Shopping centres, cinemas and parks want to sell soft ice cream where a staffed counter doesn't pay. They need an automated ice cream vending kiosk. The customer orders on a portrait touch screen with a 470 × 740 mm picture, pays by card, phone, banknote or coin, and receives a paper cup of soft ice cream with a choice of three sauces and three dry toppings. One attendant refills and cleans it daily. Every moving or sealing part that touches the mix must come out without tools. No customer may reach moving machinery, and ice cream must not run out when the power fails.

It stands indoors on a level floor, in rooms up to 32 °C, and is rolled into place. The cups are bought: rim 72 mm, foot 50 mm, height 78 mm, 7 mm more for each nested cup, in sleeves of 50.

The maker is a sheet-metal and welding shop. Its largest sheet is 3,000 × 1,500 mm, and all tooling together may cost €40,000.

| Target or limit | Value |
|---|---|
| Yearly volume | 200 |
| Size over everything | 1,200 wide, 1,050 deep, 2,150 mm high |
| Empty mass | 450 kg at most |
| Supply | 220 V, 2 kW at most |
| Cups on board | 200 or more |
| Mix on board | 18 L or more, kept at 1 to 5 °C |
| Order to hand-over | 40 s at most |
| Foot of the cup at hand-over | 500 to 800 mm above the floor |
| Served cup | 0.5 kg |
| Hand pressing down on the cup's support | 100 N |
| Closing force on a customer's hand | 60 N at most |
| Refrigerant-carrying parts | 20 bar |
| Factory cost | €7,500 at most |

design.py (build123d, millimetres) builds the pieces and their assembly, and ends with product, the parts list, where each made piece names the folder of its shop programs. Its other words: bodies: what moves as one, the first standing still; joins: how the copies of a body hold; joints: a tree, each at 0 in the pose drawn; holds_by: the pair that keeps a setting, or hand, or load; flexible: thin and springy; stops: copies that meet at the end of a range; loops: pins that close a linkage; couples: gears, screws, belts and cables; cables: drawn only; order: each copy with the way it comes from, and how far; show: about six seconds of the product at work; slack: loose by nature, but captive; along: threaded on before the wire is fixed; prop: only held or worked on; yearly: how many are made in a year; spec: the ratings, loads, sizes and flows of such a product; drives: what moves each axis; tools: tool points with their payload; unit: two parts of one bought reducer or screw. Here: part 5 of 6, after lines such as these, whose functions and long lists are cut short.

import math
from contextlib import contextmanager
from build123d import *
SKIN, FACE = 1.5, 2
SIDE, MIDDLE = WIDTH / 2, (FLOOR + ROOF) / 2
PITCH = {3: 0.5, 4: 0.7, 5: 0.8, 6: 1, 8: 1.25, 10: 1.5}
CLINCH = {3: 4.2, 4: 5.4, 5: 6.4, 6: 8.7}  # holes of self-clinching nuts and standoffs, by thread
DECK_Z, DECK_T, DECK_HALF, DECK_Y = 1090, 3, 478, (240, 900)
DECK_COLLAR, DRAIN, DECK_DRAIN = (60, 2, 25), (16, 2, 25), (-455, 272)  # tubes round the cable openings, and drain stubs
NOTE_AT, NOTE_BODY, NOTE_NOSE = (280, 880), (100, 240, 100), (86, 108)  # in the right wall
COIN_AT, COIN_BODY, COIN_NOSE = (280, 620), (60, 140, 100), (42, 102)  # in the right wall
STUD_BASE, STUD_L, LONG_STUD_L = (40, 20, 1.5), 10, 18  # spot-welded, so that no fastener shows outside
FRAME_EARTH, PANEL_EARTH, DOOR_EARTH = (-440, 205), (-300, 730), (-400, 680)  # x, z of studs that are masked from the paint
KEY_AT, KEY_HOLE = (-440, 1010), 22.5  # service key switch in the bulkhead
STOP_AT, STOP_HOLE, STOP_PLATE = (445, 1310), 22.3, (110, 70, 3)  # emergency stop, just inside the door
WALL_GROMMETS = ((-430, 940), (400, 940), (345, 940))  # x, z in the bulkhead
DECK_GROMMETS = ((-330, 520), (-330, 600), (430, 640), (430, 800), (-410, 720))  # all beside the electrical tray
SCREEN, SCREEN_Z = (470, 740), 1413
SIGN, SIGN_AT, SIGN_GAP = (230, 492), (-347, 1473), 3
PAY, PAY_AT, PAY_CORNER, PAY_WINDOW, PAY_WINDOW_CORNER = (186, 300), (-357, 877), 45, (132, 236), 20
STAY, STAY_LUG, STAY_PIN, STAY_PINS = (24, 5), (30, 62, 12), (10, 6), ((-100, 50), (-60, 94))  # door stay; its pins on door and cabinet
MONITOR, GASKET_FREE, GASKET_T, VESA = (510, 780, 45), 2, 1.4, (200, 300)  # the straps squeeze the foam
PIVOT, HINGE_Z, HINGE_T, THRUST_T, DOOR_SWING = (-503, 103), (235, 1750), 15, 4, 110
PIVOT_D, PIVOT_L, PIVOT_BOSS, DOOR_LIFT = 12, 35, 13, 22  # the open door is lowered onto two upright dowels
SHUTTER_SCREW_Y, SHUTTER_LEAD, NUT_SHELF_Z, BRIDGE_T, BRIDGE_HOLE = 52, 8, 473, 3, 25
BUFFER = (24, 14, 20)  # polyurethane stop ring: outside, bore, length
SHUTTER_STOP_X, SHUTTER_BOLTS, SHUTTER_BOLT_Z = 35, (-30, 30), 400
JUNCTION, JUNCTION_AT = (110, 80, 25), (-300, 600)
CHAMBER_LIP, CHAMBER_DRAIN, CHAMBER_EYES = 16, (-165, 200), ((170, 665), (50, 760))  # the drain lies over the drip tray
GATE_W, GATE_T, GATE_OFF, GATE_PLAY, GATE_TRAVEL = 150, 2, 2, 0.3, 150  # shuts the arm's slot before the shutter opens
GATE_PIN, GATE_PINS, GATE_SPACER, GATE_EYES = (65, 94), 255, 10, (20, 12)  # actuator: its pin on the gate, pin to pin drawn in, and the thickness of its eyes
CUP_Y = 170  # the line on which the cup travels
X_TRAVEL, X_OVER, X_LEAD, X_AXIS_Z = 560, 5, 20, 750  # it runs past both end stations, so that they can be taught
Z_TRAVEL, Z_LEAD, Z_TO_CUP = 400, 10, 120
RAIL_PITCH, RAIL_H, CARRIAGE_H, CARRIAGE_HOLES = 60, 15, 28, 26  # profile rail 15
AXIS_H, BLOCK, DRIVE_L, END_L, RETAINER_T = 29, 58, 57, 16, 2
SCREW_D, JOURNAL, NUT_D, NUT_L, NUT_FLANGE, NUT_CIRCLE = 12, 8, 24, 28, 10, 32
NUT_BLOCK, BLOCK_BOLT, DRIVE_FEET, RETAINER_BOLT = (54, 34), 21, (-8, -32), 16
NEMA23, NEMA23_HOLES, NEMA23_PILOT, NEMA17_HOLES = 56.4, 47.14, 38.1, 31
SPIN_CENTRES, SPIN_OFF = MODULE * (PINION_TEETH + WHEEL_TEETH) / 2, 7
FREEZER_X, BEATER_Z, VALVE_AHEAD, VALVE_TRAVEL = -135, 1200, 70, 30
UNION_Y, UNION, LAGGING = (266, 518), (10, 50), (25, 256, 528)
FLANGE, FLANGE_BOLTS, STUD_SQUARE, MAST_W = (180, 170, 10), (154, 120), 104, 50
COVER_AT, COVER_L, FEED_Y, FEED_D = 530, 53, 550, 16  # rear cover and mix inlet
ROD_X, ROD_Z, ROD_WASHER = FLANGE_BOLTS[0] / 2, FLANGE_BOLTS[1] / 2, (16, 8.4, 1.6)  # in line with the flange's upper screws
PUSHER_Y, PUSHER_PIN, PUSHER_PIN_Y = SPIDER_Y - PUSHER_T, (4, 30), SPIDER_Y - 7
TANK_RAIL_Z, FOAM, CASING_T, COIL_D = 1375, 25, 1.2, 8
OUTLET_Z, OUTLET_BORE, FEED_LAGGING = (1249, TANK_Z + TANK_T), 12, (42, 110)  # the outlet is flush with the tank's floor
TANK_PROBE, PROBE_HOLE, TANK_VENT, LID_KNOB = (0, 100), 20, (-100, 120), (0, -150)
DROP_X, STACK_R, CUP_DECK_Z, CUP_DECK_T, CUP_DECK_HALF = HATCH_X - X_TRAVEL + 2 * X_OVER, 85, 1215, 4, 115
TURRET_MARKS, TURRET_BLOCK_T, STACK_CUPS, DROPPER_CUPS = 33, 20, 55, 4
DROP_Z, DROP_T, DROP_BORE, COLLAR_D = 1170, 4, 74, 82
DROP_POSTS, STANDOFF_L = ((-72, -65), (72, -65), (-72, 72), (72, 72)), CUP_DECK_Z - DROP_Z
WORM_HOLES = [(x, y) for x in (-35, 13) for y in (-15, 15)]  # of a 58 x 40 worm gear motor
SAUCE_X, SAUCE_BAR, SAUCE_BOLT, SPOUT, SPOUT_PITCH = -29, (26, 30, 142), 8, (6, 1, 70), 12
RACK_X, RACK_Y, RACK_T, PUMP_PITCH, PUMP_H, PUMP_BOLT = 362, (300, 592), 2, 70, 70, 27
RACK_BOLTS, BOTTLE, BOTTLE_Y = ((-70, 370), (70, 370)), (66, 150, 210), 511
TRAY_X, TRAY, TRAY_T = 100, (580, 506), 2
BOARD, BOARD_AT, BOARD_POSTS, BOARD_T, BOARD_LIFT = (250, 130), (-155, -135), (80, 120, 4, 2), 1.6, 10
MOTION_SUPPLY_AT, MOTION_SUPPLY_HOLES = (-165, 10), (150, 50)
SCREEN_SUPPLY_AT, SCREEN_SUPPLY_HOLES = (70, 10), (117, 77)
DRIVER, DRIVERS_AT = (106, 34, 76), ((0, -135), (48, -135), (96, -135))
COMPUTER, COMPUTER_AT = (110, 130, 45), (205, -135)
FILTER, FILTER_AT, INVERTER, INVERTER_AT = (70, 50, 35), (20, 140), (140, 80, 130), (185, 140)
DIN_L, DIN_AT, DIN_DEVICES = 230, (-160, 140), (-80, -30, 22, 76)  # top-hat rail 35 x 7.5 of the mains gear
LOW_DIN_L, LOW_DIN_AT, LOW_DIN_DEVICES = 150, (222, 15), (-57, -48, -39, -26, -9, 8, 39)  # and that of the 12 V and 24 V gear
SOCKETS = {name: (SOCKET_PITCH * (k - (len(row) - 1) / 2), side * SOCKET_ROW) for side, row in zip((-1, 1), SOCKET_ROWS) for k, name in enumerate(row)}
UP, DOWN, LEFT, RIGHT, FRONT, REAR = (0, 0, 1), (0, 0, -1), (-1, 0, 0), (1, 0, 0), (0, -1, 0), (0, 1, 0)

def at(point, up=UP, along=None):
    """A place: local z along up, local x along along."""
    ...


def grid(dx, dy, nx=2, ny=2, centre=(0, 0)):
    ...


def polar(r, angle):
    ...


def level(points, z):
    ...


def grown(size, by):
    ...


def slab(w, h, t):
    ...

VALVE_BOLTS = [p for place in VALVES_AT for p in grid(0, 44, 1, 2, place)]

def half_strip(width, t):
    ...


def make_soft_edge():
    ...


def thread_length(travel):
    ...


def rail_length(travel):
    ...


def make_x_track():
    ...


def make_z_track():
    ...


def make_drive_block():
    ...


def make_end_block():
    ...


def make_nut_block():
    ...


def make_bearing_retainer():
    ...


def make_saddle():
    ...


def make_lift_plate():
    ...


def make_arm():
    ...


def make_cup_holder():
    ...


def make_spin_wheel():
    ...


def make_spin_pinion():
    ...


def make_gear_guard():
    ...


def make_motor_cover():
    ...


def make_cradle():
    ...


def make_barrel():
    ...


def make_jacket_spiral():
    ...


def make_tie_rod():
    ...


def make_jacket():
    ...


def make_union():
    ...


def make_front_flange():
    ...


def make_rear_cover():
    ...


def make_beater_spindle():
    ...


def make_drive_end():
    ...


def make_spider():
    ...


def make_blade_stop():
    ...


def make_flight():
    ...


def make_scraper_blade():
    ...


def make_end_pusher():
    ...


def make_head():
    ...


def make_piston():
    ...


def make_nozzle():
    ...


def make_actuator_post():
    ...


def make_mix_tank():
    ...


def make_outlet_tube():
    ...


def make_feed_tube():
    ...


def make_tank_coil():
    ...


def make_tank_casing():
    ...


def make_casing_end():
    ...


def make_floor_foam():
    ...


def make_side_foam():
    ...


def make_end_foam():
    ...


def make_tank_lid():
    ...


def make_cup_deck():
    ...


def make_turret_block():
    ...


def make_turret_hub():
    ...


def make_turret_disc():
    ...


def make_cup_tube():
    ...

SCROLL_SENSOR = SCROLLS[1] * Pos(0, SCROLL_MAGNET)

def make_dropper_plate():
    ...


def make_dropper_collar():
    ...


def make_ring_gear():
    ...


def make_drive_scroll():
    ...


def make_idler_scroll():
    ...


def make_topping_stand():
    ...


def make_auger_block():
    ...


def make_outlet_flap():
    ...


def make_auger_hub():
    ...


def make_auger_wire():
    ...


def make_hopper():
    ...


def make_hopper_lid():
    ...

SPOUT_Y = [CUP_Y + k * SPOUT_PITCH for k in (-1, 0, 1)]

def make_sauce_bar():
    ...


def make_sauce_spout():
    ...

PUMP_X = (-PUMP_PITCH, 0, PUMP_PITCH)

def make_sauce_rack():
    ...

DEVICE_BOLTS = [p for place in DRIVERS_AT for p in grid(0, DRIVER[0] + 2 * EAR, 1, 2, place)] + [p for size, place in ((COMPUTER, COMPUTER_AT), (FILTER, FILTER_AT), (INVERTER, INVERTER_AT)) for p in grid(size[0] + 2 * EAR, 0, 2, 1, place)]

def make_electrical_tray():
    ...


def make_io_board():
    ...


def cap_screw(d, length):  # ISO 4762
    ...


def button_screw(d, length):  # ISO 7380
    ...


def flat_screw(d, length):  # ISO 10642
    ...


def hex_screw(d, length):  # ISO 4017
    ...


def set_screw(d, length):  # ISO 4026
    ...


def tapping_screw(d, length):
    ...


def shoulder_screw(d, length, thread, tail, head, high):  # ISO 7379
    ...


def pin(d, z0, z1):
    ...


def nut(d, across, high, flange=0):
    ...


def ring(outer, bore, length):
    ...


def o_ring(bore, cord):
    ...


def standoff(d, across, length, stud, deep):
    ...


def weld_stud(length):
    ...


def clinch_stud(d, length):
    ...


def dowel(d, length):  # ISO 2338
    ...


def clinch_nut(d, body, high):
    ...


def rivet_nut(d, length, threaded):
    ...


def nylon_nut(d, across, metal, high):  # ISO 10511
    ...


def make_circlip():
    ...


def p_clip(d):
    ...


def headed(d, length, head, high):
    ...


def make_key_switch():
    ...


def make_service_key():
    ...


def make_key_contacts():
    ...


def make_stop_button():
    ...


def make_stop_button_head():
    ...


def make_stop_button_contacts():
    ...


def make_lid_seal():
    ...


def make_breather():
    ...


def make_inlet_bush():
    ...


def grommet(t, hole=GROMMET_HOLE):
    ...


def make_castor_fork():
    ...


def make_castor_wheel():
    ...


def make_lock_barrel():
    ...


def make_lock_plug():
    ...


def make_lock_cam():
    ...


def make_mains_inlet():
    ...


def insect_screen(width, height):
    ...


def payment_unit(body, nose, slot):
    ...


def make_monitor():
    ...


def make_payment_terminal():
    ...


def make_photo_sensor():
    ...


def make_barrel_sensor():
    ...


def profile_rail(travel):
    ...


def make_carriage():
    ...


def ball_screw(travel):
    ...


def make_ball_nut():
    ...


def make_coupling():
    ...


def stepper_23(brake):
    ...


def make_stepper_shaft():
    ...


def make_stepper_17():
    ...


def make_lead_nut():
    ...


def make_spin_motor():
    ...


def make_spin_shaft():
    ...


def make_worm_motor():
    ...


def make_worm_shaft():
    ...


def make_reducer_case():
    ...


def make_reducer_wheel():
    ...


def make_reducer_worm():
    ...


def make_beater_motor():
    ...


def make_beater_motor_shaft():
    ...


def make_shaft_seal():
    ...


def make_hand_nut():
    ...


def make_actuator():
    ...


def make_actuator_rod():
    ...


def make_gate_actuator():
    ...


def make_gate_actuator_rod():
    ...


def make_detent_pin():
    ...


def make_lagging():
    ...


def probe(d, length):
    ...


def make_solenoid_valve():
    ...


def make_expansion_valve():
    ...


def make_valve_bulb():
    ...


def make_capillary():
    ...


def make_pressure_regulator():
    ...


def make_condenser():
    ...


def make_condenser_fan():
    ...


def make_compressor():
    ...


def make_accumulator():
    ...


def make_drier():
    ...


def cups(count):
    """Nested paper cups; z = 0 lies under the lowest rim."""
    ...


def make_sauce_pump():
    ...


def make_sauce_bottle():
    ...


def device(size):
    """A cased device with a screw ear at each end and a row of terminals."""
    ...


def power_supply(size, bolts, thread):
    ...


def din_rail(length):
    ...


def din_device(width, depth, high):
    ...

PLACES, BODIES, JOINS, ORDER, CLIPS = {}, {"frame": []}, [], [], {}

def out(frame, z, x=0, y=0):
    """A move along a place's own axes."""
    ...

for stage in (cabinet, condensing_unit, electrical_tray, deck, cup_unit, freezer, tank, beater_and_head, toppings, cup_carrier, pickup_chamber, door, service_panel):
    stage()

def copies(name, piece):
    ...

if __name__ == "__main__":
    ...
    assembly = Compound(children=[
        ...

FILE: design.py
        *copies("X track", make_x_track()),  # X track
        *copies("Z track", make_z_track()),  # Z track
        *copies("Drive block", make_drive_block()),  # Drive block
        *copies("End block", make_end_block()),  # End block
        *copies("Nut block", make_nut_block()),  # Nut block
        *copies("Bearing retainer", make_bearing_retainer()),  # Bearing retainer
        *copies("Saddle", make_saddle()),  # Saddle
        *copies("Lift plate", make_lift_plate()),  # Lift plate
        *copies("Arm", make_arm()),  # Arm
        *copies("Cup holder", make_cup_holder()),  # Cup holder
        *copies("Spin wheel", make_spin_wheel()),  # Spin wheel
        *copies("Spin pinion", make_spin_pinion()),  # Spin pinion
        *copies("Gear guard", make_gear_guard()),  # Gear guard
        *copies("Motor cover", make_motor_cover()),  # Motor cover
        *copies("Cradle", make_cradle()),  # Cradle
        *copies("Tie rod", make_tie_rod()),  # Tie rod

        *copies("Barrel", make_barrel()),  # Barrel
        *copies("Jacket spiral", make_jacket_spiral()),  # Jacket spiral
        *copies("Jacket", make_jacket()),  # Jacket
        *copies("Union", make_union()),  # Union
        *copies("Front flange", make_front_flange()),  # Front flange
        *copies("Rear cover", make_rear_cover()),  # Rear cover
        *copies("Beater spindle", make_beater_spindle()),  # Beater spindle
        *copies("Drive end", make_drive_end()),  # Drive end
        *copies("Spider", make_spider()),  # Spider
        *copies("Blade stop", make_blade_stop()),  # Blade stop
        *copies("Flight", make_flight()),  # Flight
        *copies("Scraper blade", make_scraper_blade()),  # Scraper blade
        *copies("End pusher", make_end_pusher()),  # End pusher
        *copies("Dispensing head", make_head()),  # Dispensing head
        *copies("Piston", make_piston()),  # Piston
        *copies("Nozzle", make_nozzle()),  # Nozzle
        *copies("Actuator post", make_actuator_post()),  # Actuator post
        *copies("Mix tank", make_mix_tank()),  # Mix tank
        *copies("Outlet tube", make_outlet_tube()),  # Outlet tube
        *copies("Feed tube", make_feed_tube()),  # Feed tube
        *copies("Tank coil", make_tank_coil()),  # Tank coil
        *copies("Tank casing", make_tank_casing()),  # Tank casing
        *copies("Casing end", make_casing_end()),  # Casing end
        *copies("Floor foam", make_floor_foam()),  # Floor foam
        *copies("Side foam", make_side_foam()),  # Side foam
        *copies("End foam", make_end_foam()),  # End foam
        *copies("Tank lid", make_tank_lid()),  # Tank lid
        *copies("Cup deck", make_cup_deck()),  # Cup deck
        *copies("Turret block", make_turret_block()),  # Turret block
        *copies("Turret hub", make_turret_hub()),  # Turret hub
        *copies("Turret disc", make_turret_disc()),  # Turret disc
        *copies("Cup tube", make_cup_tube()),  # Cup tube
        *copies("Dropper plate", make_dropper_plate()),  # Dropper plate
        *copies("Dropper collar", make_dropper_collar()),  # Dropper collar
        *copies("Ring gear", make_ring_gear()),  # Ring gear
        *copies("Drive scroll", make_drive_scroll()),  # Drive scroll
        *copies("Idler scroll", make_idler_scroll()),  # Idler scroll
        *copies("Topping stand", make_topping_stand()),  # Topping stand
        *copies("Auger block", make_auger_block()),  # Auger block
        *copies("Outlet flap", make_outlet_flap()),  # Outlet flap
        *copies("Auger hub", make_auger_hub()),  # Auger hub
        *copies("Auger wire", make_auger_wire()),  # Auger wire
        *copies("Hopper", make_hopper()),  # Hopper
        *copies("Hopper lid", make_hopper_lid()),  # Hopper lid
        *copies("Sauce bar", make_sauce_bar()),  # Sauce bar
        *copies("Sauce spout", make_sauce_spout()),  # Sauce spout
        *copies("Sauce rack", make_sauce_rack()),  # Sauce rack
        *copies("Electrical tray", make_electrical_tray()),  # Electrical tray
        *copies("IO board", make_io_board()),  # IO board
        *copies("Castor fork", make_castor_fork()),  # Castor fork
        *copies("Castor wheel", make_castor_wheel()),  # Castor wheel
        *copies("Weld stud", weld_stud(STUD_L)),  # Weld stud
        *copies("Long weld stud", weld_stud(LONG_STUD_L)),  # Long weld stud
        *copies("Stainless weld stud", weld_stud(LONG_STUD_L)),  # Stainless weld stud
        *copies("Weld nut M8", nut(8, 14, 6.5)),  # Weld nut M8
        *copies("Flange nut M8", nut(8, 13, 8, 17.9)),  # Flange nut M8
        *copies("Nylon nut M4", nylon_nut(4, 7, 3.2, 5)),  # Nylon nut M4
        *copies("Nylon nut M6", nylon_nut(6, 10, 5.2, 7)),  # Nylon nut M6
        *copies("Rivet nut M5", rivet_nut(5, 10.4, 5.5)),  # Rivet nut M5
        *copies("Rivet nut M6", rivet_nut(6, 11.8, 6.5)),  # Rivet nut M6
        *copies("Flange nut M4", nut(4, 7, 4.6, 10)),  # Flange nut M4
        *copies("Clinch nut M4", clinch_nut(4, 7.9, 2)),  # Clinch nut M4
        *copies("Clinch nut M5", clinch_nut(5, 8.7, 2)),  # Clinch nut M5
        *copies("Clinch nut M6", clinch_nut(6, 11, 4)),  # Clinch nut M6
        *copies("Clinch stud M4", clinch_stud(4, 16)),  # Clinch stud M4
        *copies("Clinch stud M6", clinch_stud(6, 40)),  # Clinch stud M6
        *copies("Cable clip 10", p_clip(10)),  # Cable clip 10
        *copies("Cable clip 16", p_clip(16)),  # Cable clip 16
        *copies("Key switch", make_key_switch()),  # Key switch
        *copies("Service key", make_service_key()),  # Service key
        *copies("Key switch contacts", make_key_contacts()),  # Key switch contacts
        *copies("Stop button", make_stop_button()),  # Stop button
        *copies("Stop button head", make_stop_button_head()),  # Stop button head
        *copies("Stop button contacts", make_stop_button_contacts()),  # Stop button contacts
        *copies("Cross pin", pin(PUSHER_PIN[0], 0, PUSHER_PIN[1])),  # Cross pin
        *copies("Hinge pivot", dowel(PIVOT_D, PIVOT_L)),  # Hinge pivot
        *copies("Stay pin", shoulder_screw(*STAY_PIN, 8, 11, 16, 7)),  # Stay pin
        *copies("Thrust washer", ring(24, PIVOT_D + 0.2, THRUST_T)),  # Thrust washer
        *copies("Junction box", slab(*JUNCTION)),  # Junction box
        *copies("Scroll pivot", shoulder_screw(8, 25, 6, 11, 13, 5.5)),  # Scroll pivot
        *copies("Lock barrel", make_lock_barrel()),  # Lock barrel
        *copies("Lock plug", make_lock_plug()),  # Lock plug
        *copies("Lock cam", make_lock_cam()),  # Lock cam
        *copies("Lock nut", nut(19, 22, 3)),  # Lock nut
        *copies("Mains inlet", make_mains_inlet()),  # Mains inlet
        *copies("Side insect screen", insect_screen(320, 360)),  # Side insect screen
        *copies("Upper insect screen", insect_screen(720, 120)),  # Upper insect screen
        *copies("Rear insect screen", insect_screen(720, 460)),  # Rear insect screen
        *copies("Note acceptor", payment_unit(NOTE_BODY, NOTE_NOSE, (72, 4))),  # Note acceptor
        *copies("Coin acceptor", payment_unit(COIN_BODY, COIN_NOSE, (4, 32))),  # Coin acceptor
        *copies("Bulkhead grommet", grommet(SKIN)),  # Bulkhead grommet
        *copies("Deck grommet", grommet(DECK_T)),  # Deck grommet
        *copies("Cup deck grommet", grommet(CUP_DECK_T)),  # Cup deck grommet
        *copies("Probe grommet", grommet(CASING_T, PROBE_HOLE)),  # Probe grommet
        *copies("Reed switch", slab(14, 28, 8)),  # Reed switch
        *copies("Door magnet", slab(14, 28, 8)),  # Door magnet
        *copies("Shutter magnet", slab(14, 28, 8)),  # Shutter magnet
        *copies("Magnet", pin(6, 0, 3)),  # Magnet
        *copies("Head magnet", headed(5, 10, 8, 2.5)),  # Head magnet
        *copies("Proximity sensor", make_barrel_sensor()),  # Proximity sensor
        *copies("Hall sensor", make_barrel_sensor()),  # Hall sensor
        *copies("Photo sensor", make_photo_sensor()),  # Photo sensor
        *copies("Monitor", make_monitor()),  # Monitor
        *copies("Touchscreen", slab(*grown(SCREEN, 6), 3)),  # Touchscreen
        *copies("Payment terminal", make_payment_terminal()),  # Payment terminal
        *copies("Payment display", slab(*grown(PAY_WINDOW, 3), 2)),  # Payment display
        *copies("LED tape", half_strip(10, 2)),  # LED tape
        *copies("LED panel", slab(*SIGN, 8)),  # LED panel
        *copies("Shutter motor", make_stepper_17()),  # Shutter motor
        *copies("Shutter screw", pin(8, -10, 400)),  # Shutter screw
        *copies("Shutter nut", make_lead_nut()),  # Shutter nut
        *copies("Soft edge", make_soft_edge()),  # Soft edge
        *copies("Buffer ring", ring(*BUFFER)),  # Buffer ring
        *copies("X ball screw", ball_screw(X_TRAVEL)),  # X ball screw
        *copies("X ball nut", make_ball_nut()),  # X ball nut
        *copies("Z ball screw", ball_screw(Z_TRAVEL)),  # Z ball screw
        *copies("Z ball nut", make_ball_nut()),  # Z ball nut
        *copies("X rail", profile_rail(X_TRAVEL)),  # X rail
        *copies("X carriage", make_carriage()),  # X carriage
        *copies("Z rail", profile_rail(Z_TRAVEL)),  # Z rail
        *copies("Z carriage", make_carriage()),  # Z carriage
        *copies("Coupling", make_coupling()),  # Coupling
        *copies("X motor", stepper_23(False)),  # X motor
        *copies("X motor shaft", make_stepper_shaft()),  # X motor shaft
        *copies("Z motor", stepper_23(True)),  # Z motor
        *copies("Z motor shaft", make_stepper_shaft()),  # Z motor shaft
        *copies("Spin motor", make_spin_motor()),  # Spin motor
        *copies("Spin motor shaft", make_spin_shaft()),  # Spin motor shaft
        *copies("Bearing 608 inner ring", ring(12.5, 8, 7)),  # Bearing 608 inner ring
        *copies("Bearing 608 outer ring", ring(22, 12.6, 7)),  # Bearing 608 outer ring
        *copies("Bearing 6802 inner ring", ring(17.9, 15, 5)),  # Bearing 6802 inner ring
        *copies("Bearing 6802 outer ring", ring(24, 18, 5)),  # Bearing 6802 outer ring
        *copies("Bearing 6805 inner ring", ring(28.8, 25, 7)),  # Bearing 6805 inner ring
        *copies("Bearing 6805 outer ring", ring(37, 28.9, 7)),  # Bearing 6805 outer ring
        *copies("Turret motor", make_worm_motor()),  # Turret motor
        *copies("Turret motor shaft", make_worm_shaft()),  # Turret motor shaft
        *copies("Worm motor", make_worm_motor()),  # Worm motor
        *copies("Worm motor shaft", make_worm_shaft()),  # Worm motor shaft
        *copies("Reducer", make_reducer_case()),  # Reducer
        *copies("Reducer wheel", make_reducer_wheel()),  # Reducer wheel
        *copies("Reducer worm", make_reducer_worm()),  # Reducer worm
        *copies("Beater motor", make_beater_motor()),  # Beater motor
        *copies("Beater motor shaft", make_beater_motor_shaft()),  # Beater motor shaft
        *copies("Shaft seal", make_shaft_seal()),  # Shaft seal
        *copies("Inlet bush", make_inlet_bush()),  # Inlet bush
        *copies("Feed lagging", ring(FEED_LAGGING[0], FEED_D - 0.5, FEED_LAGGING[1])),  # Feed lagging
        *copies("Lid seal", make_lid_seal()),  # Lid seal
        *copies("Breather", make_breather()),  # Breather
        *copies("Barrel probe", probe(4, 7)),  # Barrel probe
        *copies("Tank probe", probe(6, 190)),  # Tank probe
        *copies("Lagging", make_lagging()),  # Lagging
        *copies("Head stud", pin(8, -50, 0)),  # Head stud
        *copies("Hand nut", make_hand_nut()),  # Hand nut
        *copies("Lid knob", make_hand_nut()),  # Lid knob
        *copies("Head O-ring", o_ring(104, 4)),  # Head O-ring
        *copies("Piston O-ring", o_ring(20, 3)),  # Piston O-ring
        *copies("Nozzle O-ring", o_ring(22, 1.5)),  # Nozzle O-ring
        *copies("Feed O-ring", o_ring(10.5, 1.5)),  # Feed O-ring
        *copies("Thumb screw", headed(5, 12, 20, 4)),  # Thumb screw
        *copies("Valve actuator", make_actuator()),  # Valve actuator
        *copies("Actuator rod", make_actuator_rod()),  # Actuator rod
        *copies("Gate actuator", make_gate_actuator()),  # Gate actuator
        *copies("Gate actuator rod", make_gate_actuator_rod()),  # Gate actuator rod
        *copies("Spacer", ring(12, 6.2, GATE_SPACER)),  # Spacer
        *copies("Detent pin", make_detent_pin()),  # Detent pin
        *copies("Solenoid valve", make_solenoid_valve()),  # Solenoid valve
        *copies("Expansion valve", make_expansion_valve()),  # Expansion valve
        *copies("Valve bulb", make_valve_bulb()),  # Valve bulb
        *copies("Capillary", make_capillary()),  # Capillary
        *copies("Pressure regulator", make_pressure_regulator()),  # Pressure regulator
        *copies("Condenser", make_condenser()),  # Condenser
        *copies("Condenser fan", make_condenser_fan()),  # Condenser fan
        *copies("Compressor", make_compressor()),  # Compressor
        *copies("Filter drier", make_drier()),  # Filter drier
        *copies("Suction accumulator", make_accumulator()),  # Suction accumulator
        *copies("Sauce pump", make_sauce_pump()),  # Sauce pump
        *copies("Sauce bottle", make_sauce_bottle()),  # Sauce bottle
        *copies("Cup", cups(1)),  # Cup
        *copies("Waiting cups", cups(DROPPER_CUPS)),  # Waiting cups
        *copies("Cup stack", cups(STACK_CUPS)),  # Cup stack
        *copies("Motion supply", power_supply((215, 115, 30), MOTION_SUPPLY_HOLES, 4)),  # Motion supply
        *copies("Screen supply", power_supply((159, 97, 30), SCREEN_SUPPLY_HOLES, 3)),  # Screen supply
        *copies("Stepper driver", device(DRIVER)),  # Stepper driver
        *copies("Shutter driver", device(DRIVER)),  # Shutter driver
        *copies("Computer", device(COMPUTER)),  # Computer
        *copies("Mains filter", device(FILTER)),  # Mains filter
        *copies("Inverter", device(INVERTER)),  # Inverter
        *copies("DIN rail", din_rail(DIN_L)),  # DIN rail
        *copies("Short DIN rail", din_rail(LOW_DIN_L)),  # Short DIN rail
        *copies("Breaker", din_device(36, 82, 76)),  # Breaker
        *copies("Fuse terminal", din_device(8, 60, 50)),  # Fuse terminal
        *copies("Small fuse terminal", din_device(8, 60, 50)),  # Small fuse terminal
        *copies("Contactor", din_device(45, 70, 80)),  # Contactor
        *copies("Relay", din_device(16, 70, 60)),  # Relay
        *copies("Buffer module", din_device(45, 80, 80)),  # Buffer module
        *copies("Terminal row", din_device(44, 52, 46)),  # Terminal row
        *copies("Earth terminal", ring(9, 4.3, 1)),  # Earth terminal
        *copies("Clinch standoff", ring(CLINCH[3], 3, TRAY_T + BOARD_LIFT)),  # Clinch standoff
        *copies("Standoff M4x45", standoff(4, 7, STANDOFF_L, CUP_DECK_T, 10)),  # Standoff M4x45
        *copies("Bearing lock nut", nut(8, 13, 6)),  # Bearing lock nut
        *copies("Circlip", make_circlip()),  # Circlip
        *copies("Thin nut M8x1", nut(8, 13, 4)),  # Thin nut M8x1
        *copies("Washer M4", ring(9, 4.3, 0.8)),  # Washer M4
        *copies("Washer M8", ring(*ROD_WASHER)),  # Washer M8
        *copies("Screw M3x5", cap_screw(3, 5)),  # Screw M3x5
        *copies("Screw M3x6", cap_screw(3, 6)),  # Screw M3x6
        *copies("Screw M3x8", cap_screw(3, 8)),  # Screw M3x8
        *copies("Screw M3x10", cap_screw(3, 10)),  # Screw M3x10
        *copies("Screw M4x6", cap_screw(4, 6)),  # Screw M4x6
        *copies("Screw M4x8", cap_screw(4, 8)),  # Screw M4x8
        *copies("Screw M4x12", cap_screw(4, 12)),  # Screw M4x12
        *copies("Screw M4x14", cap_screw(4, 14)),  # Screw M4x14
        *copies("Screw M4x16", cap_screw(4, 16)),  # Screw M4x16
        *copies("Screw M4x25", cap_screw(4, 25)),  # Screw M4x25
        *copies("Screw M5x14", cap_screw(5, 14)),  # Screw M5x14
        *copies("Screw M5x16", cap_screw(5, 16)),  # Screw M5x16
        *copies("Screw M5x20", cap_screw(5, 20)),  # Screw M5x20
        *copies("Screw M6x10", cap_screw(6, 10)),  # Screw M6x10
        *copies("Screw M6x12", cap_screw(6, 12)),  # Screw M6x12
        *copies("Screw M6x14", cap_screw(6, 14)),  # Screw M6x14
        *copies("Screw M6x16", cap_screw(6, 16)),  # Screw M6x16
        *copies("Screw M6x25", cap_screw(6, 25)),  # Screw M6x25
        *copies("Screw M6x35", cap_screw(6, 35)),  # Screw M6x35
        *copies("Screw M8x16", cap_screw(8, 16)),  # Screw M8x16
        *copies("Screw M8x25", cap_screw(8, 25)),  # Screw M8x25
        *copies("Button screw M3x6", button_screw(3, 6)),  # Button screw M3x6
        *copies("Button screw M4x10", button_screw(4, 10)),  # Button screw M4x10
        *copies("Button screw M4x30", button_screw(4, 30)),  # Button screw M4x30
        *copies("Button screw M5x8", button_screw(5, 8)),  # Button screw M5x8
        *copies("Countersunk screw M3x12", flat_screw(3, 12)),  # Countersunk screw M3x12
        *copies("Countersunk screw M4x8", flat_screw(4, 8)),  # Countersunk screw M4x8
        *copies("Countersunk screw M4x10", flat_screw(4, 10)),  # Countersunk screw M4x10
        *copies("Countersunk screw M4x25", flat_screw(4, 25)),  # Countersunk screw M4x25
        *copies("Countersunk screw M5x16", flat_screw(5, 16)),  # Countersunk screw M5x16
        *copies("Hexagon screw M6x20", hex_screw(6, 20)),  # Hexagon screw M6x20
        *copies("Hexagon screw M8x12", hex_screw(8, 12)),  # Hexagon screw M8x12
        *copies("Hexagon screw M8x16", hex_screw(8, 16)),  # Hexagon screw M8x16
        *copies("Set screw M4x10", set_screw(4, 10)),  # Set screw M4x10
        *copies("Tapping screw 2.9x9.5", tapping_screw(2.9, 9.5)),  # Tapping screw 2.9x9.5
        *copies("Tapping screw 4.2x9.5", tapping_screw(4.2, 9.5)),  # Tapping screw 4.2x9.5
    ])


# ================================================================ product
TUBE_STEEL, SHEET_STEEL, GALVANISED, STAINLESS = "mild steel S235", "steel DC01", "galvanised steel DX51D", "stainless steel 304"
ALUMINIUM, EXTRUSION, ACETAL, HARD_STAINLESS = "aluminium 6061-T6", "aluminium 6063-T6", "acetal (POM)", "hardened stainless steel"
PINK, PALE, OPAL_PINK, BLUE = "#f9dcd4 paint", "#f1e4e1 paint", "#fbe0d9 plastic", "#1810b8 plastic"
BRIGHT, ANODISED, WHITE, GREY, FOAM_GREY = "stainless steel", "aluminium", "white plastic", "grey plastic", "grey rubber"
CASTOR = "hooded low swivel castor 38 with steel wheel and brake, plate 88 x 72, 250 kg"
LOCK = "pin tumbler cam lock, barrel 19 x 20, hook cam of 36"
KEY_SWITCH = "service key switch for a 22 mm hole, 24 V 3 A, one closing contact"
STOP_BUTTON = "emergency stop button for a 22 mm hole, head 40, twist release, 24 V 3 A, two opening contacts"
CASED_MAGNET = "cased magnet for a reed switch, adhesive base"
TOUCH_MONITOR = "open-frame touch monitor 35 inch, 16:10, picture 470 x 740, 12 V 55 W"
TERMINAL = "cashless payment terminal with 10 inch display, 12 V 10 W"
SHUTTER_MOTOR = f"NEMA 17 stepper motor 1.3 A, 0.28 N m, with power-off brake 24 V 3 W, lead screw Tr8 x {SHUTTER_LEAD} of 400 and brass nut"
X_SCREW, Z_SCREW = (f"ball screw and nut {SCREW_D} x {lead}, thread {thread_length(travel)} long" for lead, travel in ((X_LEAD, X_TRAVEL), (Z_LEAD, Z_TRAVEL)))
X_GUIDE, Z_GUIDE = (f"profile rail and carriage 15, standard, {rail_length(travel)} long, 11.4 kN" for travel in (X_TRAVEL, Z_TRAVEL))
X_MOTOR = "NEMA 23 stepper motor 2.8 A, 1.2 N m, D shaft 8"
Z_MOTOR = X_MOTOR + ", with power-off brake 24 V 4 W"
SPIN_MOTOR = "gear motor 37 mm, 24 V, 200 rpm, 0.18 N m, encoder"
TURRET_MOTOR = "self-locking worm gear motor 24 V 0.6 A, 10 rpm, 3.5 N m, D shaft 8"
WORM_MOTOR = "self-locking worm gear motor 24 V 0.6 A, 60 rpm at 1 N m, D shaft 8"
REDUCER = "worm reducer size 50, 10:1, 77 N m, hollow output 25 with flats, input IEC 80 B14"
INDUCTION_MOTOR = "four-pole induction motor 230 V, 0.75 kW, 1400 rpm, frame IEC 80 B14"
ACTUATOR = f"electric linear actuator 24 V 30 W, 300 N, 20 mm/s, stroke {VALVE_TRAVEL}, with end switches"
GATE_ACTUATOR = f"self-locking electric linear actuator 24 V 24 W, 60 N, 100 mm/s, stroke {GATE_TRAVEL}, with end switches"
EXPANSION_VALVE = "thermostatic expansion valve for R404A, 1 kW at -25 C, solder ends, with its bulb and strap clip"
CONDENSING_UNIT = "condensing unit R404A, 230 V 650 W, with fan motor, suction accumulator, pressure switch and thermal cut-out"


def made(folder, material, finish, threads=()):
    return {"folder": folder, "material": material, "finish": finish, **({"threads": threads} if threads else {})}


def sold(name, material, finish, grams, threads=()):
    return {"bought": name, "material": material, "finish": finish, "grams": grams, **({"threads": threads} if threads else {})}


def thread(d, pitch, z0, z1):
    return [{"male": True, "d": d, "pitch": pitch, "from": (0, 0, z0), "to": (0, 0, z1)}]


def tapped(d, mouths, depth, pitch=0):
    return [{"male": False, "d": d, "pitch": pitch or PITCH[d], "from": (x, y, z), "to": (x, y, z - depth)} for x, y, z in mouths]


CARRIAGE_THREADS = tapped(4, level(grid(CARRIAGE_HOLES, CARRIAGE_HOLES), CARRIAGE_H), 5)
WORM_THREADS = tapped(4, level(WORM_HOLES, 0), 6)
STAR_KNOB = sold("star knob 40, M8 threaded bush, DIN 6336", "PA6", "black plastic", 20, tapped(8, [(0, 0, 0)], -14))


def spindle(name, carrier, frame, moves=None):
    """A hinge that turns all round, about a place's z."""
    return {"name": name, "type": "hinge", "on": carrier, "moves": moves or name, "at": tuple(frame.position), "axis": tuple(out(frame, 1))}


def slide(name, carrier, moves, frame, axis, low, high):
    return {"name": name, "type": "slide", "on": carrier, "moves": moves, "at": tuple(frame.position), "axis": axis, "range": [low, high]}


def drive(joint, motor, shaft, rated, peak, speed, brake=False):
    return {"joint": joint, "by": [motor, shaft], "rated": rated, "peak": peak, "speed": speed, "brake": brake}


# ================================================================ cables, refrigerant lines and hoses
BLACK, SIGNAL, EARTH, COPPER, HOSE = "black rubber", "grey rubber", "green rubber", "copper", "white rubber"
LANES = {}


def cable(d, finish, *runs):
    """Each run is a body and the corners of the way on it; between two runs the cable hangs free."""
    through = []
    for body, *points in runs:
        corners = [Vector(p) for p in points]
        for k, (a, b) in enumerate(zip(corners, corners[1:])):
            way, cut = (b - a).normalized(), min(4 * d, (b - a).length / (1.05 if k in (0, len(corners) - 2) else 2.05))
            through += [[body, tuple(a + way * cut * (k > 0)), tuple(way)], [body, tuple(b - way * cut * (k < len(corners) - 2)), tuple(way)]]
    return {"d": d, "finish": finish, "through": through}


def lane(grommet):
    """The next free place in a grommet's bore."""
    LANES[grommet] = LANES.get(grommet, -1) + 1
    u, v = polar(10, 40 * LANES[grommet])
    return grommet[0] + u, grommet[1] + v


def lead(name, copy, point, way, length=25):
    """Where a lead leaves a piece, and its first corner."""
    frame = PLACES[name][copy - 1] * at(point, way)
    return [tuple(frame.position), tuple(frame.position + out(frame, length))]


def top_of(name, copy, x, y, z):
    return tuple((PLACES[name][copy - 1] * Pos(x, y, z)).position)


def socket(name):
    return top_of("IO board", 1, *SOCKETS[name], BOARD_T)


def link(d, finish, a, b, z):
    """From one terminal on the tray up, across and down to another."""
    return cable(d, finish, ("frame", a, (*a[:2], z), (*b[:2], z), b))


def through_deck(d, points, grommet, end, finish=SIGNAL):
    """Under the deck the cable is lowest beside the tray, so that drops fall off before they reach it."""
    x, y = lane(DECK_GROMMETS[grommet])
    z = 965 + 8 * LANES[DECK_GROMMETS[grommet]]
    return cable(d, finish, ("frame", *points, (x, y, points[-1][2]), (x, y, z - 25), (*end[:2], z), end))


def through_wall(grommet, y, end):
    """From the depth y, in front of the bulkhead, to a terminal on the tray."""
    x, z = lane(WALL_GROMMETS[grommet])
    return [(x, y, z), (x, end[1], z), (*end[:2], z), end]


def behind_chamber(d, points, end):
    """Across the back of the pickup chamber, and from there to the third grommet."""
    rest = through_wall(2, 290, end)
    return cable(d, SIGNAL, ("frame", *points, (*rest[0][:2], points[-1][2]), *rest))


def clipped(name, k, *heights):
    """The way of a bundle's k-th cable through a clip, at heights above its middle."""
    u, v = polar(2.3, 180 * k) if name in ("lift", "loop") else polar(4.8 * (k < 5), 72 * k)
    return [tuple(CLIPS[name] + Vector(u, v, h)) for h in heights]


def from_carriage(d, k, points, end, *lift):
    """Down the Z track, through a loop that hangs between two clips, and along the bulkhead."""
    down, up, rest = clipped("track", k, 40 + 6 * k, -30), clipped("bulkhead", k, -30, 40 + 8 * k), through_wall(1, 350, end)
    x, y, z = *points[-1][:2], down[0][2]
    return cable(d, BLACK, *lift, ("carriage", *points, (x, y, z), (x, down[0][1], z), *down), ("frame", *up, (*rest[0][:2], up[1][2]), *rest))


def from_lift(d, k, points, end):
    """Through a loop that hangs between two clips to the middle of the Z travel."""
    down, up = clipped("lift", k, points[-1][2] - CLIPS["lift"].Z, -30), clipped("loop", k, -30, 40)
    return from_carriage(d, k, [*up, (256, 304 - 6 * k, up[1][2])], end, ("lift", *points, *down))


def from_door(d, k, end, start=None, finish=BLACK):
    """From the junction box through a loop that hangs between two clips beside the hinge."""
    start, rest = start or (JUNCTION_AT[0] - JUNCTION[0] / 2, 14, JUNCTION_AT[1] + 10 * k - 20), through_wall(0, 200, end)
    down, up = clipped("door", k, start[2] - CLIPS["door"].Z, -30), clipped("jamb", k, -30, 60)
    return cable(d, finish, ("door", start, *down), ("frame", *up, (rest[0][0], up[1][1], 860), (rest[0][0], up[1][1], rest[0][2]), *rest))


def to_junction(d, k, points, *before):
    x, z = JUNCTION_AT[0] + 10 * k - 45, JUNCTION_AT[1]
    return cable(d, SIGNAL, *before, ("door", *points, (x, *points[-1][1:]), (x, points[-1][1], z), (x, FACE + JUNCTION[2], z)))


SENSOR_TAIL, CAN_END, EYE_BACK = (0, 0, 45), (-92, 0, -16.5), (0, 0, -11)
terminal_row = lambda k, y=0: top_of("Terminal row", 1, 6 * k - 18, y, 46)
fuse, small_fuse = lambda copy, side: top_of("Fuse terminal", copy, 0, 26 * side, 35), lambda side: top_of("Small fuse terminal", 1, 0, 26 * side, 35)
relay, buffer_module = lambda copy, pole, side: top_of("Relay", copy, 5 * pole - 5, 29 * side, 42), lambda x, side: top_of("Buffer module", 1, x, 32 * side, 56)
earth_tag = lambda copy, x=4: top_of("Earth terminal", copy, x, 0, 1)
contactor = lambda copy, pole, side: top_of("Contactor", copy, 9 * pole - 18, 29 * side, 56)
supply = lambda name, length, k: top_of(name, 1, length / 2 - 8, 9.5 * (k - 3), 18)
motion, screen = lambda k: supply("Motion supply", 215, k), lambda k: supply("Screen supply", 159, k)
driver = lambda k, x: top_of(*(("Stepper driver", k) if k < 3 else ("Shutter driver", 1)), x, 0, DRIVER[2])
computer, inverter = lambda x: top_of("Computer", 1, x, 0, COMPUTER[2]), lambda x: top_of("Inverter", 1, x, 0, INVERTER[2])
breaker, mains_filter = lambda side: top_of("Breaker", 1, 0, 32 * side, 53.2), lambda x: top_of("Mains filter", 1, x, 0, FILTER[2])

MAINS_X, MAINS_Y, _ = CLIPS["mains"]
MAINS = [
    cable(10, BLACK, ("frame", *lead("Mains inlet", 1, (0, 0, -28), DOWN, 59), (MAINS_X, 818, 370), (MAINS_X, MAINS_Y, 450), (MAINS_X, MAINS_Y, 700), (MAINS_X, breaker(1)[1], 800), (MAINS_X, breaker(1)[1], 930), (*breaker(1)[:2], 930), breaker(1))),
    link(8, BLACK, breaker(-1), mains_filter(-22), 925),
    link(8, BLACK, mains_filter(22), terminal_row(6), 890),
    link(6, BLACK, terminal_row(5), screen(6), 875),
    link(6, BLACK, terminal_row(4), motion(6), 880),
    link(7, BLACK, terminal_row(3), contactor(1, 1, 1), 895),
    link(6, BLACK, terminal_row(2), contactor(2, 0, 1), 885),
    link(7, BLACK, contactor(2, 0, -1), inverter(-30), 965),
    link(6, BLACK, terminal_row(1), inverter(0), 975),  # neutral and earth
    cable(3.5, EARTH, ("frame", *lead("Mains inlet", 1, (8, 10, -28), DOWN, 25), (earth_tag(1)[0], 852, FRAME_EARTH[1]), earth_tag(1))),
    link(3.5, EARTH, terminal_row(0, -18), earth_tag(2), 870),
    from_door(3.5, 4, terminal_row(0, -6), earth_tag(3, -4), EARTH),
    cable(3.5, EARTH, ("frame", earth_tag(4), (earth_tag(4)[0], 800, PANEL_EARTH[1]), (earth_tag(4)[0], 800, 900), (terminal_row(0)[0], 800, 900), terminal_row(0, 14))),
    cable(8, BLACK, ("frame", *lead("Compressor", 1, (0, 148, 166), REAR, 350), (-233, 757, 350), (-233, 757, 910), (*contactor(1, 1, -1)[:2], 910), contactor(1, 1, -1))),
    through_deck(9, lead("Beater motor", 1, (0, 124, -70), REAR, 50), 3, inverter(15), BLACK),
]
ON_THE_TRAY = [
    link(3.5, BLACK, motion(0), fuse(1, 1), 890),
    link(3.5, BLACK, fuse(1, -1), socket("supply"), 900),
    link(3.5, BLACK, motion(3), socket("supply"), 860),  # 0 V
    link(3.5, EARTH, motion(5), earth_tag(2), 895),
    link(3.5, EARTH, screen(3), earth_tag(2), 900),
    *[link(5, BLACK, socket("motor supply"), relay(k, 0, 1), 890 + 6 * k) for k in (1, 2)],
    *[link(3.5, BLACK, motion(1), relay(k, 1, 1), 902 + 5 * k) for k in (1, 2)],
    *[link(3.5, BLACK, relay(1 if k == 3 else 2, 1, -1), driver(k, 22), 900 + 6 * k) for k in (1, 2, 3)],
    *[link(3.5, BLACK, motion(4), driver(k, 15), 920 + 6 * k) for k in (1, 2, 3)],  # 0 V
    link(3.5, BLACK, motion(2), small_fuse(1), 885),
    link(3.5, BLACK, small_fuse(-1), buffer_module(10, -1), 880),
    link(3.5, BLACK, small_fuse(-1), computer(7), 875),
    link(3.5, BLACK, motion(4), buffer_module(15, 1), 917),  # 0 V
    link(4, BLACK, buffer_module(10, 1), relay(3, 0, 1), 885),
    link(5, BLACK, screen(0), computer(15), 880),
    link(3.5, BLACK, screen(1), fuse(2, 1), 870),
    *[link(4, SIGNAL, socket(name + " step"), driver(k + 1, -22), 895 + 5 * k) for k, name in enumerate(("x", "z", "shutter"))],
    link(4, SIGNAL, socket("compressor"), contactor(1, 4, -1), 880),
    link(4, SIGNAL, socket("drives"), contactor(2, 4, -1), 885),
    *[link(4, SIGNAL, socket("actuator" if k == 3 else "drives"), relay(k, 2, 1), 910 + 5 * k) for k in (1, 2, 3)],
    link(4, SIGNAL, socket("inverter"), inverter(-15), 955),
    link(4, SIGNAL, socket("computer"), computer(-22), 925),
]
PAST_THE_RACK = 235
ABOVE_THE_DECK = [
    through_deck(4, [*lead("Turret motor", 1, CAN_END, LEFT, 17), (DROP_X, 364, 1151), (DROP_X, 440, 1151)], 0, socket("turret motor")),
    through_deck(4, [*lead("Worm motor", 1, CAN_END, LEFT, 27), (DROP_X - 7, 440, 1144)], 0, socket("release motor")),
    through_deck(3, [*lead("Hall sensor", 1, SENSOR_TAIL, UP, 14), (DROP_X + TURRET_MARKS, 335, 1175), (DROP_X + 7, 350, 1142), (DROP_X + 7, 440, 1142)], 0, socket("turret sensor")),
    through_deck(3, [*lead("Hall sensor", 2, SENSOR_TAIL, UP, 16), (-428, 330, 1116), (DROP_X, 330, 1135), (DROP_X, 440, 1135)], 0, socket("scroll sensor")),
    through_deck(5, [*lead("Valve actuator", 1, (-38, 0, 102), UP), (-218, CUP_Y, 1316), (-218, 480, 1316)], 1, relay(3, 0, -1)),
    through_deck(4, [*lead("Reed switch", 2, (0, 0, 8), UP, 14), (-214, 218, 1304), (-214, 480, 1304)], 1, socket("head switch")),
    through_deck(3, lead("Barrel probe", 1, (0, 0, 12), UP, 40), 1, socket("barrel probe")),
    through_deck(4, [*lead("Tank probe", 1, (0, 0, 12), UP, 140), (-290, 720, 1257)], 1, socket("tank probe")),
    *[through_deck(4, lead("Solenoid valve", k + 1, (0, 0, 94), UP, 25 + 15 * k), 1, socket(name)) for k, name in enumerate(("barrel valve", "tank valve"))],
    *[through_deck(4, [*lead("Worm motor", k + 1, CAN_END, LEFT, 19 + 6 * k), *[(PAST_THE_RACK, y, 1261 + 6 * k) for y in (400, 630)]], 2, socket(f"auger {k}")) for k in (1, 2, 3)],
    *[through_deck(4, [*lead("Sauce pump", k, (0, 0, -50), DOWN, 20 + 15 * k), *[(PAST_THE_RACK - 5 * k, y, DECK_Z + PUMP_H) for y in (370 + 15 * k, 615 + 5 * k)]], 2, socket(f"pump {k}")) for k in (1, 2, 3)],
]

CARRIER_AND_TILL = [
    from_lift(5, 0, lead("Spin motor", 1, (0, -SPIN_OFF - 16, -59), FRONT, 21), socket("spin")),
    from_lift(3, 1, lead("Photo sensor", 1, EYE_BACK, DOWN, 47), socket("cup sensor")),
    from_carriage(3, 2, [*lead("Proximity sensor", 2, SENSOR_TAIL, UP, 20), (270, 295, 1050), (270, 295, 900)], socket("z home")),
    from_carriage(6, 3, lead("Z motor", 1, (-NEMA23 / 2, 0, -40), LEFT, 30), driver(2, 0)),
    from_carriage(3, 4, lead("Z motor", 1, (-25, 0, -72), LEFT, 45), socket("brake")),
    cable(6, SIGNAL, ("frame", *lead("X motor", 1, (0, 0, -56), DOWN, 35), *through_wall(1, 350, driver(1, 0)))),
    cable(5, SIGNAL, ("frame", *lead("Note acceptor", 1, (30, -90, -100), DOWN, 30), *through_wall(1, 310, computer(-7)))),
    cable(4, SIGNAL, ("frame", *lead("Coin acceptor", 1, (0, 40, -100), DOWN, 25), *through_wall(1, 280, computer(0)))),
    cable(4, SIGNAL, ("frame", *lead("Reed switch", 1, (-7, 0, 4), LEFT, 50), (446, 150, MIDDLE), *through_wall(1, 200, socket("door switch")))),
    cable(4, SIGNAL, ("frame", *lead("Key switch contacts", 1, (0, 15, -45), DOWN, 100), (*socket("door switch")[:2], KEY_AT[1] + 15), socket("door switch"))),
    cable(3, SIGNAL, ("frame", *lead("Proximity sensor", 1, SENSOR_TAIL, UP, 18), *through_wall(0, 350, socket("x home")))),
    behind_chamber(4, [*lead("Stop button contacts", 1, (0, 0, -47), DOWN), (STOP_AT[0], 214, 1050), (STOP_AT[0] - 45, 214, 1050)], socket("stop button")),
    behind_chamber(4, [*lead("Gate actuator", 1, (-38, 5, 102), UP, 335), (432, 150, 985)], socket("gate")),
    *[behind_chamber(3, [*lead("Photo sensor", k + 2, EYE_BACK, DOWN, 18), (415, 275, z)], socket("chamber")) for k, (_, z) in enumerate(CHAMBER_EYES)],
]
EDGE_LEAD = lead("Soft edge", 1, (-194, 0, 0), DOWN, 4)
IN_THE_DOOR = [
    *[from_door(d, k, end) for k, d, end in ((0, 6, computer(22)), (1, 6, fuse(2, -1)), (2, 6, driver(3, 0)), (3, 6, socket("door")), (5, 3, socket("shutter switch")))],
    to_junction(5, 0, lead("Payment terminal", 1, (40, -90, -16), DOWN, 45)),
    to_junction(8, 1, lead("Monitor", 1, (-220, -340, -MONITOR[2]), DOWN, 36)),
    to_junction(4, 2, [*lead("LED panel", 1, (SIGN[0] / 2, -200, 4), RIGHT, 30), (-202, 45, 1273)]),
    *[to_junction(3, 2 + k, lead("LED tape", k, (0, 10, z), way, 38)) for k, z, way in ((1, -1, DOWN), (2, 1, UP))],
    to_junction(5, 5, [*lead("Shutter motor", 1, (-21.15, -10, -25), LEFT, 230)]),
    to_junction(3, 6, lead("Proximity sensor", 3, SENSOR_TAIL, UP, 20)),
    to_junction(3, 7, lead("Proximity sensor", 4, SENSOR_TAIL, UP, 25)),
    to_junction(3, 8, lead("Reed switch", 3, (0, -14, 4), FRONT, 20)),
    to_junction(2.5, 9, [(-60, 50, 290), (-60, 50, 380)], ("shutter", *EDGE_LEAD, (*EDGE_LEAD[1][:2], 480), (EDGE_LEAD[1][0], 50, 480), (EDGE_LEAD[1][0] - 22, 50, 476))),
]
PIPE_X, PIPE_Y = DECK_GROMMETS[4]
REFRIGERANT = [
    cable(6.4, COPPER, ("frame", *lead("Filter drier", 1, (-140, 225, 80), REAR, 443), (PIPE_X + 7, PIPE_Y, 264), (PIPE_X + 7, PIPE_Y, DECK_Z + 40), *lead("Solenoid valve", 2, (-30, 0, 40), LEFT, 43)[::-1])),
    cable(6.4, COPPER, ("frame", *lead("Solenoid valve", 1, (-30, 0, 40), LEFT, 43), *lead("Solenoid valve", 2, (-30, 0, 40), LEFT, 43)[::-1])),
    cable(6.4, COPPER, ("frame", *lead("Solenoid valve", 1, (30, 0, 40), RIGHT, 50), (-250, 680, 1322), (-250, 470, 1322), (-195, 400, 1322), *lead("Expansion valve", 1, (-26, -34, -16), LEFT, 34)[::-1])),
    cable(1.5, COPPER, ("frame", *lead("Valve bulb", 1, (11, -6, 18), FRONT, 162), (FREEZER_X + 11, 350, 1372), *lead("Expansion valve", 1, (0, -34, -50), DOWN, 16)[::-1])),
    cable(6.4, COPPER, ("frame", *lead("Solenoid valve", 2, (30, 0, 40), RIGHT, 54), *lead("Capillary", 1, (0, 0, -60), DOWN, 60)[::-1])),
    cable(9.5, COPPER, ("frame", *lead("Union", 2, (0, 0, UNION[1]), UP, 44), (PIPE_X - 7, 518, 1350), (PIPE_X - 7, PIPE_Y, 1350), (PIPE_X - 7, PIPE_Y, 420), *lead("Suction accumulator", 1, (130, 225, 140), REAR, 457)[::-1])),
    cable(8, COPPER, ("frame", *lead("Pressure regulator", 1, (0, 22, -45), REAR, 32), (PIPE_X - 7, 840, 1260), (PIPE_X - 7, PIPE_Y, 1260))),  # tees into the barrel's suction line
]
DRAIN_HOSE = cable(20, HOSE, ("frame", *lead("Drain stub", 1, (0, 0, 0), DOWN, 55), (-500, DECK_DRAIN[1], 930), (-500, DECK_DRAIN[1], 440), (-395, 230, 330), (-395, 230, 250)))  # from the deck to the drip tray
SAUCE_HOSES = [  # silicone 5 x 8, stretched over barbs and spouts of 6
    *[cable(8, HOSE, ("frame", *lead("Sauce bottle", k, (0, -40, BOTTLE[2] + 33), UP, 65), *lead("Sauce pump", k, (10, 34, 13), REAR, 206)[::-1])) for k in (1, 2, 3)],
    *[cable(8, HOSE, ("frame", *lead("Sauce pump", k, (-10, 34, 13), REAR, 40 + 10 * k), (RACK_X + PUMP_X[k - 1] - 10, SPOUT_Y[3 - k], 1234 + 10 * k), *lead("Sauce spout", 4 - k, (0, 0, SPOUT[2]), UP, 49 + 10 * k)[::-1])) for k in (1, 2, 3)],
]

product = {
    "name": "Soft-serve vending kiosk",
    "yearly": 200,
    "pieces": {
        "Post": made("post", TUBE_STEEL, PINK),
        "Cross rail": made("cross_rail", TUBE_STEEL, PINK),
        "Shelf rail": made("shelf_rail", TUBE_STEEL, PINK),
        "Track rail": made("track_rail", TUBE_STEEL, PINK),
        "Short rail": made("short_rail", TUBE_STEEL, PINK),
        "Side rail": made("side_rail", TUBE_STEEL, PINK),
        "Header": made("header", TUBE_STEEL, PINK),
        "Skid": made("skid", TUBE_STEEL, PINK),
        "Base plate": made("base_plate", TUBE_STEEL, PINK),
        "Air baffle": made("air_baffle", SHEET_STEEL, PINK),
        "Bulkhead": made("bulkhead", SHEET_STEEL, PINK),
        "Left shell": made("left_shell", SHEET_STEEL, PINK),
        "Right shell": made("right_shell", SHEET_STEEL, PINK),
        "Hinge plate": made("hinge_plate", TUBE_STEEL, PINK),
        "Stay lug": made("stay_lug", TUBE_STEEL, PINK),
        "Door stay": made("door_stay", TUBE_STEEL, "zinc steel"),
        "Stop plate": made("stop_plate", TUBE_STEEL, PINK),
        "Jamb": made("jamb", SHEET_STEEL, PINK),
        "Rear wall": made("rear_wall", SHEET_STEEL, PINK),
        "Service panel": made("service_panel", SHEET_STEEL, PINK),
        "Rear rim": made("rear_rim", EXTRUSION, PALE),
        "Deck": made("deck", STAINLESS, BRIGHT),
        "Deck rim": made("deck_rim", STAINLESS, BRIGHT),
        "Deck collar": made("deck_collar", STAINLESS, BRIGHT),
        "Drain stub": made("drain_stub", STAINLESS, BRIGHT),
        "Drip hood": made("drip_hood", STAINLESS, BRIGHT),
        "Drip tray": made("drip_tray", "HIPS", WHITE),
        "Tray seat": made("tray_seat", SHEET_STEEL, PINK),
        "Door face": made("door_face", SHEET_STEEL, PINK),
        "Door band": made("door_band", SHEET_STEEL, PINK),
        "Hinge rib": made("hinge_rib", TUBE_STEEL, PINK),
        "Door rib": made("door_rib", TUBE_STEEL, PINK),
        "Door tie": made("door_tie", TUBE_STEEL, PINK),
        "Gooseneck": made("gooseneck", TUBE_STEEL, PINK),
        "Lock tongue": made("lock_tongue", TUBE_STEEL, PINK),
        "Front rim": made("front_rim", EXTRUSION, PALE),
        "Arch border": made("arch_border", "acrylic", BLUE),
        "Light strip": made("light_strip", "acrylic", BLUE),
        "Strip backing": made("strip_backing", "acrylic", WHITE),
        "Sign": made("sign", "acrylic", OPAL_PINK),
        "Sign backing": made("sign_backing", "acrylic", BLUE),
        "Sign tray": made("sign_tray", GALVANISED, "zinc steel"),
        "Payment halo": made("payment_halo", "acrylic", BLUE),
        "Payment bezel": made("payment_bezel", "acrylic", OPAL_PINK),
        "Screen gasket": made("screen_gasket", "foam", "black rubber"),
        "Screen strap": made("screen_strap", GALVANISED, "zinc steel"),
        "Shutter": made("shutter", "acrylic", "#2fdbff plastic"),
        "Shutter guide": made("shutter_guide", ACETAL, WHITE),
        "Shutter bridge": made("shutter_bridge", STAINLESS, BRIGHT, tapped(8, [(-SHUTTER_STOP_X, 0, BRIDGE_T)], BRIDGE_T, 1)),
        "Shutter bracket": made("shutter_bracket", STAINLESS, BRIGHT),
        "Screw steady": made("screw_steady", ACETAL, WHITE),
        "Chamber": made("chamber", STAINLESS, BRIGHT),
        "Chamber back": made("chamber_back", STAINLESS, BRIGHT),
        "Chamber beam": made("chamber_beam", TUBE_STEEL, PINK),
        "Gate": made("gate", STAINLESS, BRIGHT),
        "Gate track": made("gate_track", ACETAL, WHITE),
        "Gate guide": made("gate_guide", ACETAL, WHITE),
        "X track": made("x_track", EXTRUSION, ANODISED),
        "Z track": made("z_track", EXTRUSION, ANODISED),
        "Drive block": made("drive_block", ALUMINIUM, ANODISED),
        "End block": made("end_block", ALUMINIUM, ANODISED, tapped(8, [(BLOCK_BOLT, 0, END_L)], END_L, 1)),
        "Nut block": made("nut_block", ALUMINIUM, ANODISED),
        "Bearing retainer": made("bearing_retainer", STAINLESS, BRIGHT),
        "Saddle": made("saddle", STAINLESS, BRIGHT),
        "Lift plate": made("lift_plate", ALUMINIUM, ANODISED),
        "Arm": made("arm", ALUMINIUM, ANODISED),
        "Cup holder": made("cup_holder", ACETAL, WHITE),
        "Spin wheel": made("spin_wheel", ALUMINIUM, ANODISED),
        "Spin pinion": made("spin_pinion", ACETAL, WHITE),
        "Gear guard": made("gear_guard", "PA12", GREY),
        "Motor cover": made("motor_cover", STAINLESS, BRIGHT),
        "Cradle": made("cradle", STAINLESS, BRIGHT),
        "Tie rod": made("tie_rod", STAINLESS, BRIGHT),
        "Barrel": made("barrel", STAINLESS, BRIGHT),
        "Jacket spiral": made("jacket_spiral", STAINLESS, BRIGHT),
        "Jacket": made("jacket", STAINLESS, BRIGHT),
        "Union": made("union", STAINLESS, BRIGHT),
        "Front flange": made("front_flange", STAINLESS, BRIGHT, tapped(8, level(grid(STUD_SQUARE, STUD_SQUARE), FLANGE[2]), FLANGE[2])),
        "Rear cover": made("rear_cover", STAINLESS, BRIGHT),
        "Beater spindle": made("beater_spindle", STAINLESS, BRIGHT),
        "Drive end": made("drive_end", STAINLESS, BRIGHT),
        "Spider": made("spider", STAINLESS, BRIGHT),
        "Blade stop": made("blade_stop", STAINLESS, BRIGHT),
        "Flight": made("flight", STAINLESS, BRIGHT),
        "Scraper blade": made("scraper_blade", ACETAL, WHITE),
        "End pusher": made("end_pusher", ACETAL, WHITE),
        "Dispensing head": made("dispensing_head", ACETAL, WHITE),
        "Piston": made("piston", ACETAL, WHITE),
        "Nozzle": made("nozzle", ACETAL, WHITE),
        "Actuator post": made("actuator_post", STAINLESS, BRIGHT),
        "Mix tank": made("mix_tank", STAINLESS, BRIGHT),
        "Outlet tube": made("outlet_tube", STAINLESS, BRIGHT),
        "Feed tube": made("feed_tube", STAINLESS, BRIGHT),
        "Tank coil": made("tank_coil", "copper", "copper"),
        "Tank casing": made("tank_casing", STAINLESS, BRIGHT),
        "Casing end": made("casing_end", STAINLESS, BRIGHT),
        "Floor foam": made("floor_foam", "foam", FOAM_GREY),
        "Side foam": made("side_foam", "foam", FOAM_GREY),
        "End foam": made("end_foam", "foam", FOAM_GREY),
        "Tank lid": made("tank_lid", STAINLESS, BRIGHT),
        "Cup deck": made("cup_deck", STAINLESS, BRIGHT, tapped(8, [(TURRET_MARKS, STACK_R, CUP_DECK_T)], CUP_DECK_T, 1)),
        "Turret block": made("turret_block", ALUMINIUM, ANODISED),
        "Turret hub": made("turret_hub", ALUMINIUM, ANODISED),
        "Turret disc": made("turret_disc", "acrylic", "clear"),
        "Cup tube": made("cup_tube", "acrylic", "clear"),
        "Dropper plate": made("dropper_plate", STAINLESS, BRIGHT, tapped(8, [tuple(SCROLL_SENSOR.position)], DROP_T, 1)),
        "Dropper collar": made("dropper_collar", ALUMINIUM, ANODISED),
        "Ring gear": made("ring_gear", ACETAL, WHITE),
        "Drive scroll": made("drive_scroll", "PA12", WHITE),
        "Idler scroll": made("idler_scroll", "PA12", WHITE),
        "Topping stand": made("topping_stand", STAINLESS, BRIGHT),
        "Auger block": made("auger_block", ACETAL, WHITE),
        "Outlet flap": made("outlet_flap", "silicone", "white rubber"),
        "Auger hub": made("auger_hub", STAINLESS, BRIGHT),
        "Auger wire": made("auger_wire", STAINLESS, BRIGHT),
        "Hopper": made("hopper", "acrylic", "clear"),
        "Hopper lid": made("hopper_lid", ACETAL, WHITE),
        "Sauce bar": made("sauce_bar", ACETAL, WHITE),
        "Sauce spout": made("sauce_spout", STAINLESS, BRIGHT),
        "Sauce rack": made("sauce_rack", STAINLESS, BRIGHT),
        "Electrical tray": made("electrical_tray", GALVANISED, "zinc steel"),
        "IO board": made("io_board", "FR4", "green plastic"),
        "Castor fork": sold(CASTOR, "steel and PA6", "black paint", 480),
        "Castor wheel": sold(CASTOR, "steel", "blackened steel", 245),
        "Weld stud": sold("weld stud M4 x 10 on a base of 40 x 20 x 1.5, plain steel", "mild steel S235", PINK, 10, thread(4, 0.7, 2, STUD_L)),
        "Long weld stud": sold("weld stud M4 x 18 on a base of 40 x 20 x 1.5, plain steel", "mild steel S235", PINK, 11, thread(4, 0.7, 2, LONG_STUD_L)),
        "Stainless weld stud": sold("weld stud M4 x 18 on a base of 40 x 20 x 1.5, stainless", STAINLESS, BRIGHT, 11, thread(4, 0.7, 2, LONG_STUD_L)),
        "Weld nut M8": sold("hexagon weld nut M8, DIN 929", "mild steel S235", PINK, 5.3, tapped(8, [(0, 0, 6.5)], 6.5)),
        "Flange nut M8": sold("serrated flange nut M8, class 8, zinc plated, DIN 6923", "steel, class 8", "zinc steel", 7.9, tapped(8, [(0, 0, 8)], 8)),
        "Nylon nut M4": {"bought": "ISO10511 M4"},
        "Nylon nut M6": {"bought": "ISO7040 M6"},
        "Rivet nut M5": sold("countersunk blind rivet nut M5 for walls of 1.5 to 3.5, steel", "steel", "zinc steel", 1.6, tapped(5, [(0, 0, -4.9)], 5.5)),
        "Rivet nut M6": sold("countersunk blind rivet nut M6 for walls of 1.5 to 3.5, steel", "steel", "zinc steel", 3.4, tapped(6, [(0, 0, -5.3)], 6.5)),
        "Flange nut M4": sold("serrated flange nut M4, class 8, zinc plated", "steel, class 8", "zinc steel", 1.46, tapped(4, [(0, 0, 4.6)], 4.6)),
        "Clinch nut M4": {"bought": "CLINCH M4", "material": HARD_STAINLESS},
        "Clinch nut M5": {"bought": "CLINCH M5"},
        "Clinch nut M6": {"bought": "CLINCH M6", "material": HARD_STAINLESS},
        "Clinch stud M4": {"bought": "STUD M4x16", "material": HARD_STAINLESS},
        "Clinch stud M6": {"bought": "STUD M6x40", "material": HARD_STAINLESS},
        "Cable clip 10": sold("rubber-lined cable clamp 10 x 12, DIN 3016-1", "steel", "zinc steel", 6),
        "Cable clip 16": sold("rubber-lined cable clamp 16 x 12, DIN 3016-1", "steel", "zinc steel", 8.5),
        "Key switch": sold(KEY_SWITCH, "PA6", "black plastic", 12, thread(22, 1.5, -2, -16)),
        "Service key": sold(KEY_SWITCH, "zinc die-cast", "chrome", 24),
        "Key switch contacts": sold(KEY_SWITCH, "PA6", GREY, 22, tapped(22, [(0, 0, -2)], 10, 1.5)),
        "Stop button": sold(STOP_BUTTON, "PA6", "yellow plastic", 14, thread(22, 1.5, -2, -13)),
        "Stop button head": sold(STOP_BUTTON, "PA6", "red plastic", 14),
        "Stop button contacts": sold(STOP_BUTTON, "PA6", GREY, 32, tapped(22, [(0, 0, -STOP_PLATE[2])], 10, 1.5)),
        "Cross pin": {"bought": "ISO2338 4x30", "material": STAINLESS},
        "Hinge pivot": {"bought": "ISO2338 12x35"},
        "Stay pin": sold("shoulder screw 10 x 6, M8, 12.9", "alloy steel 12.9", "blackened steel", 17, thread(8, 1.25, 0, -11)),
        "Thrust washer": sold("bronze thrust washer 12 x 24 x 4", "phosphor bronze", "bronze", 12),
        "Junction box": sold("junction box with keyed plugs and a fuse for each branch, 24 V 8 A, adhesive base", "ABS", GREY, 90),
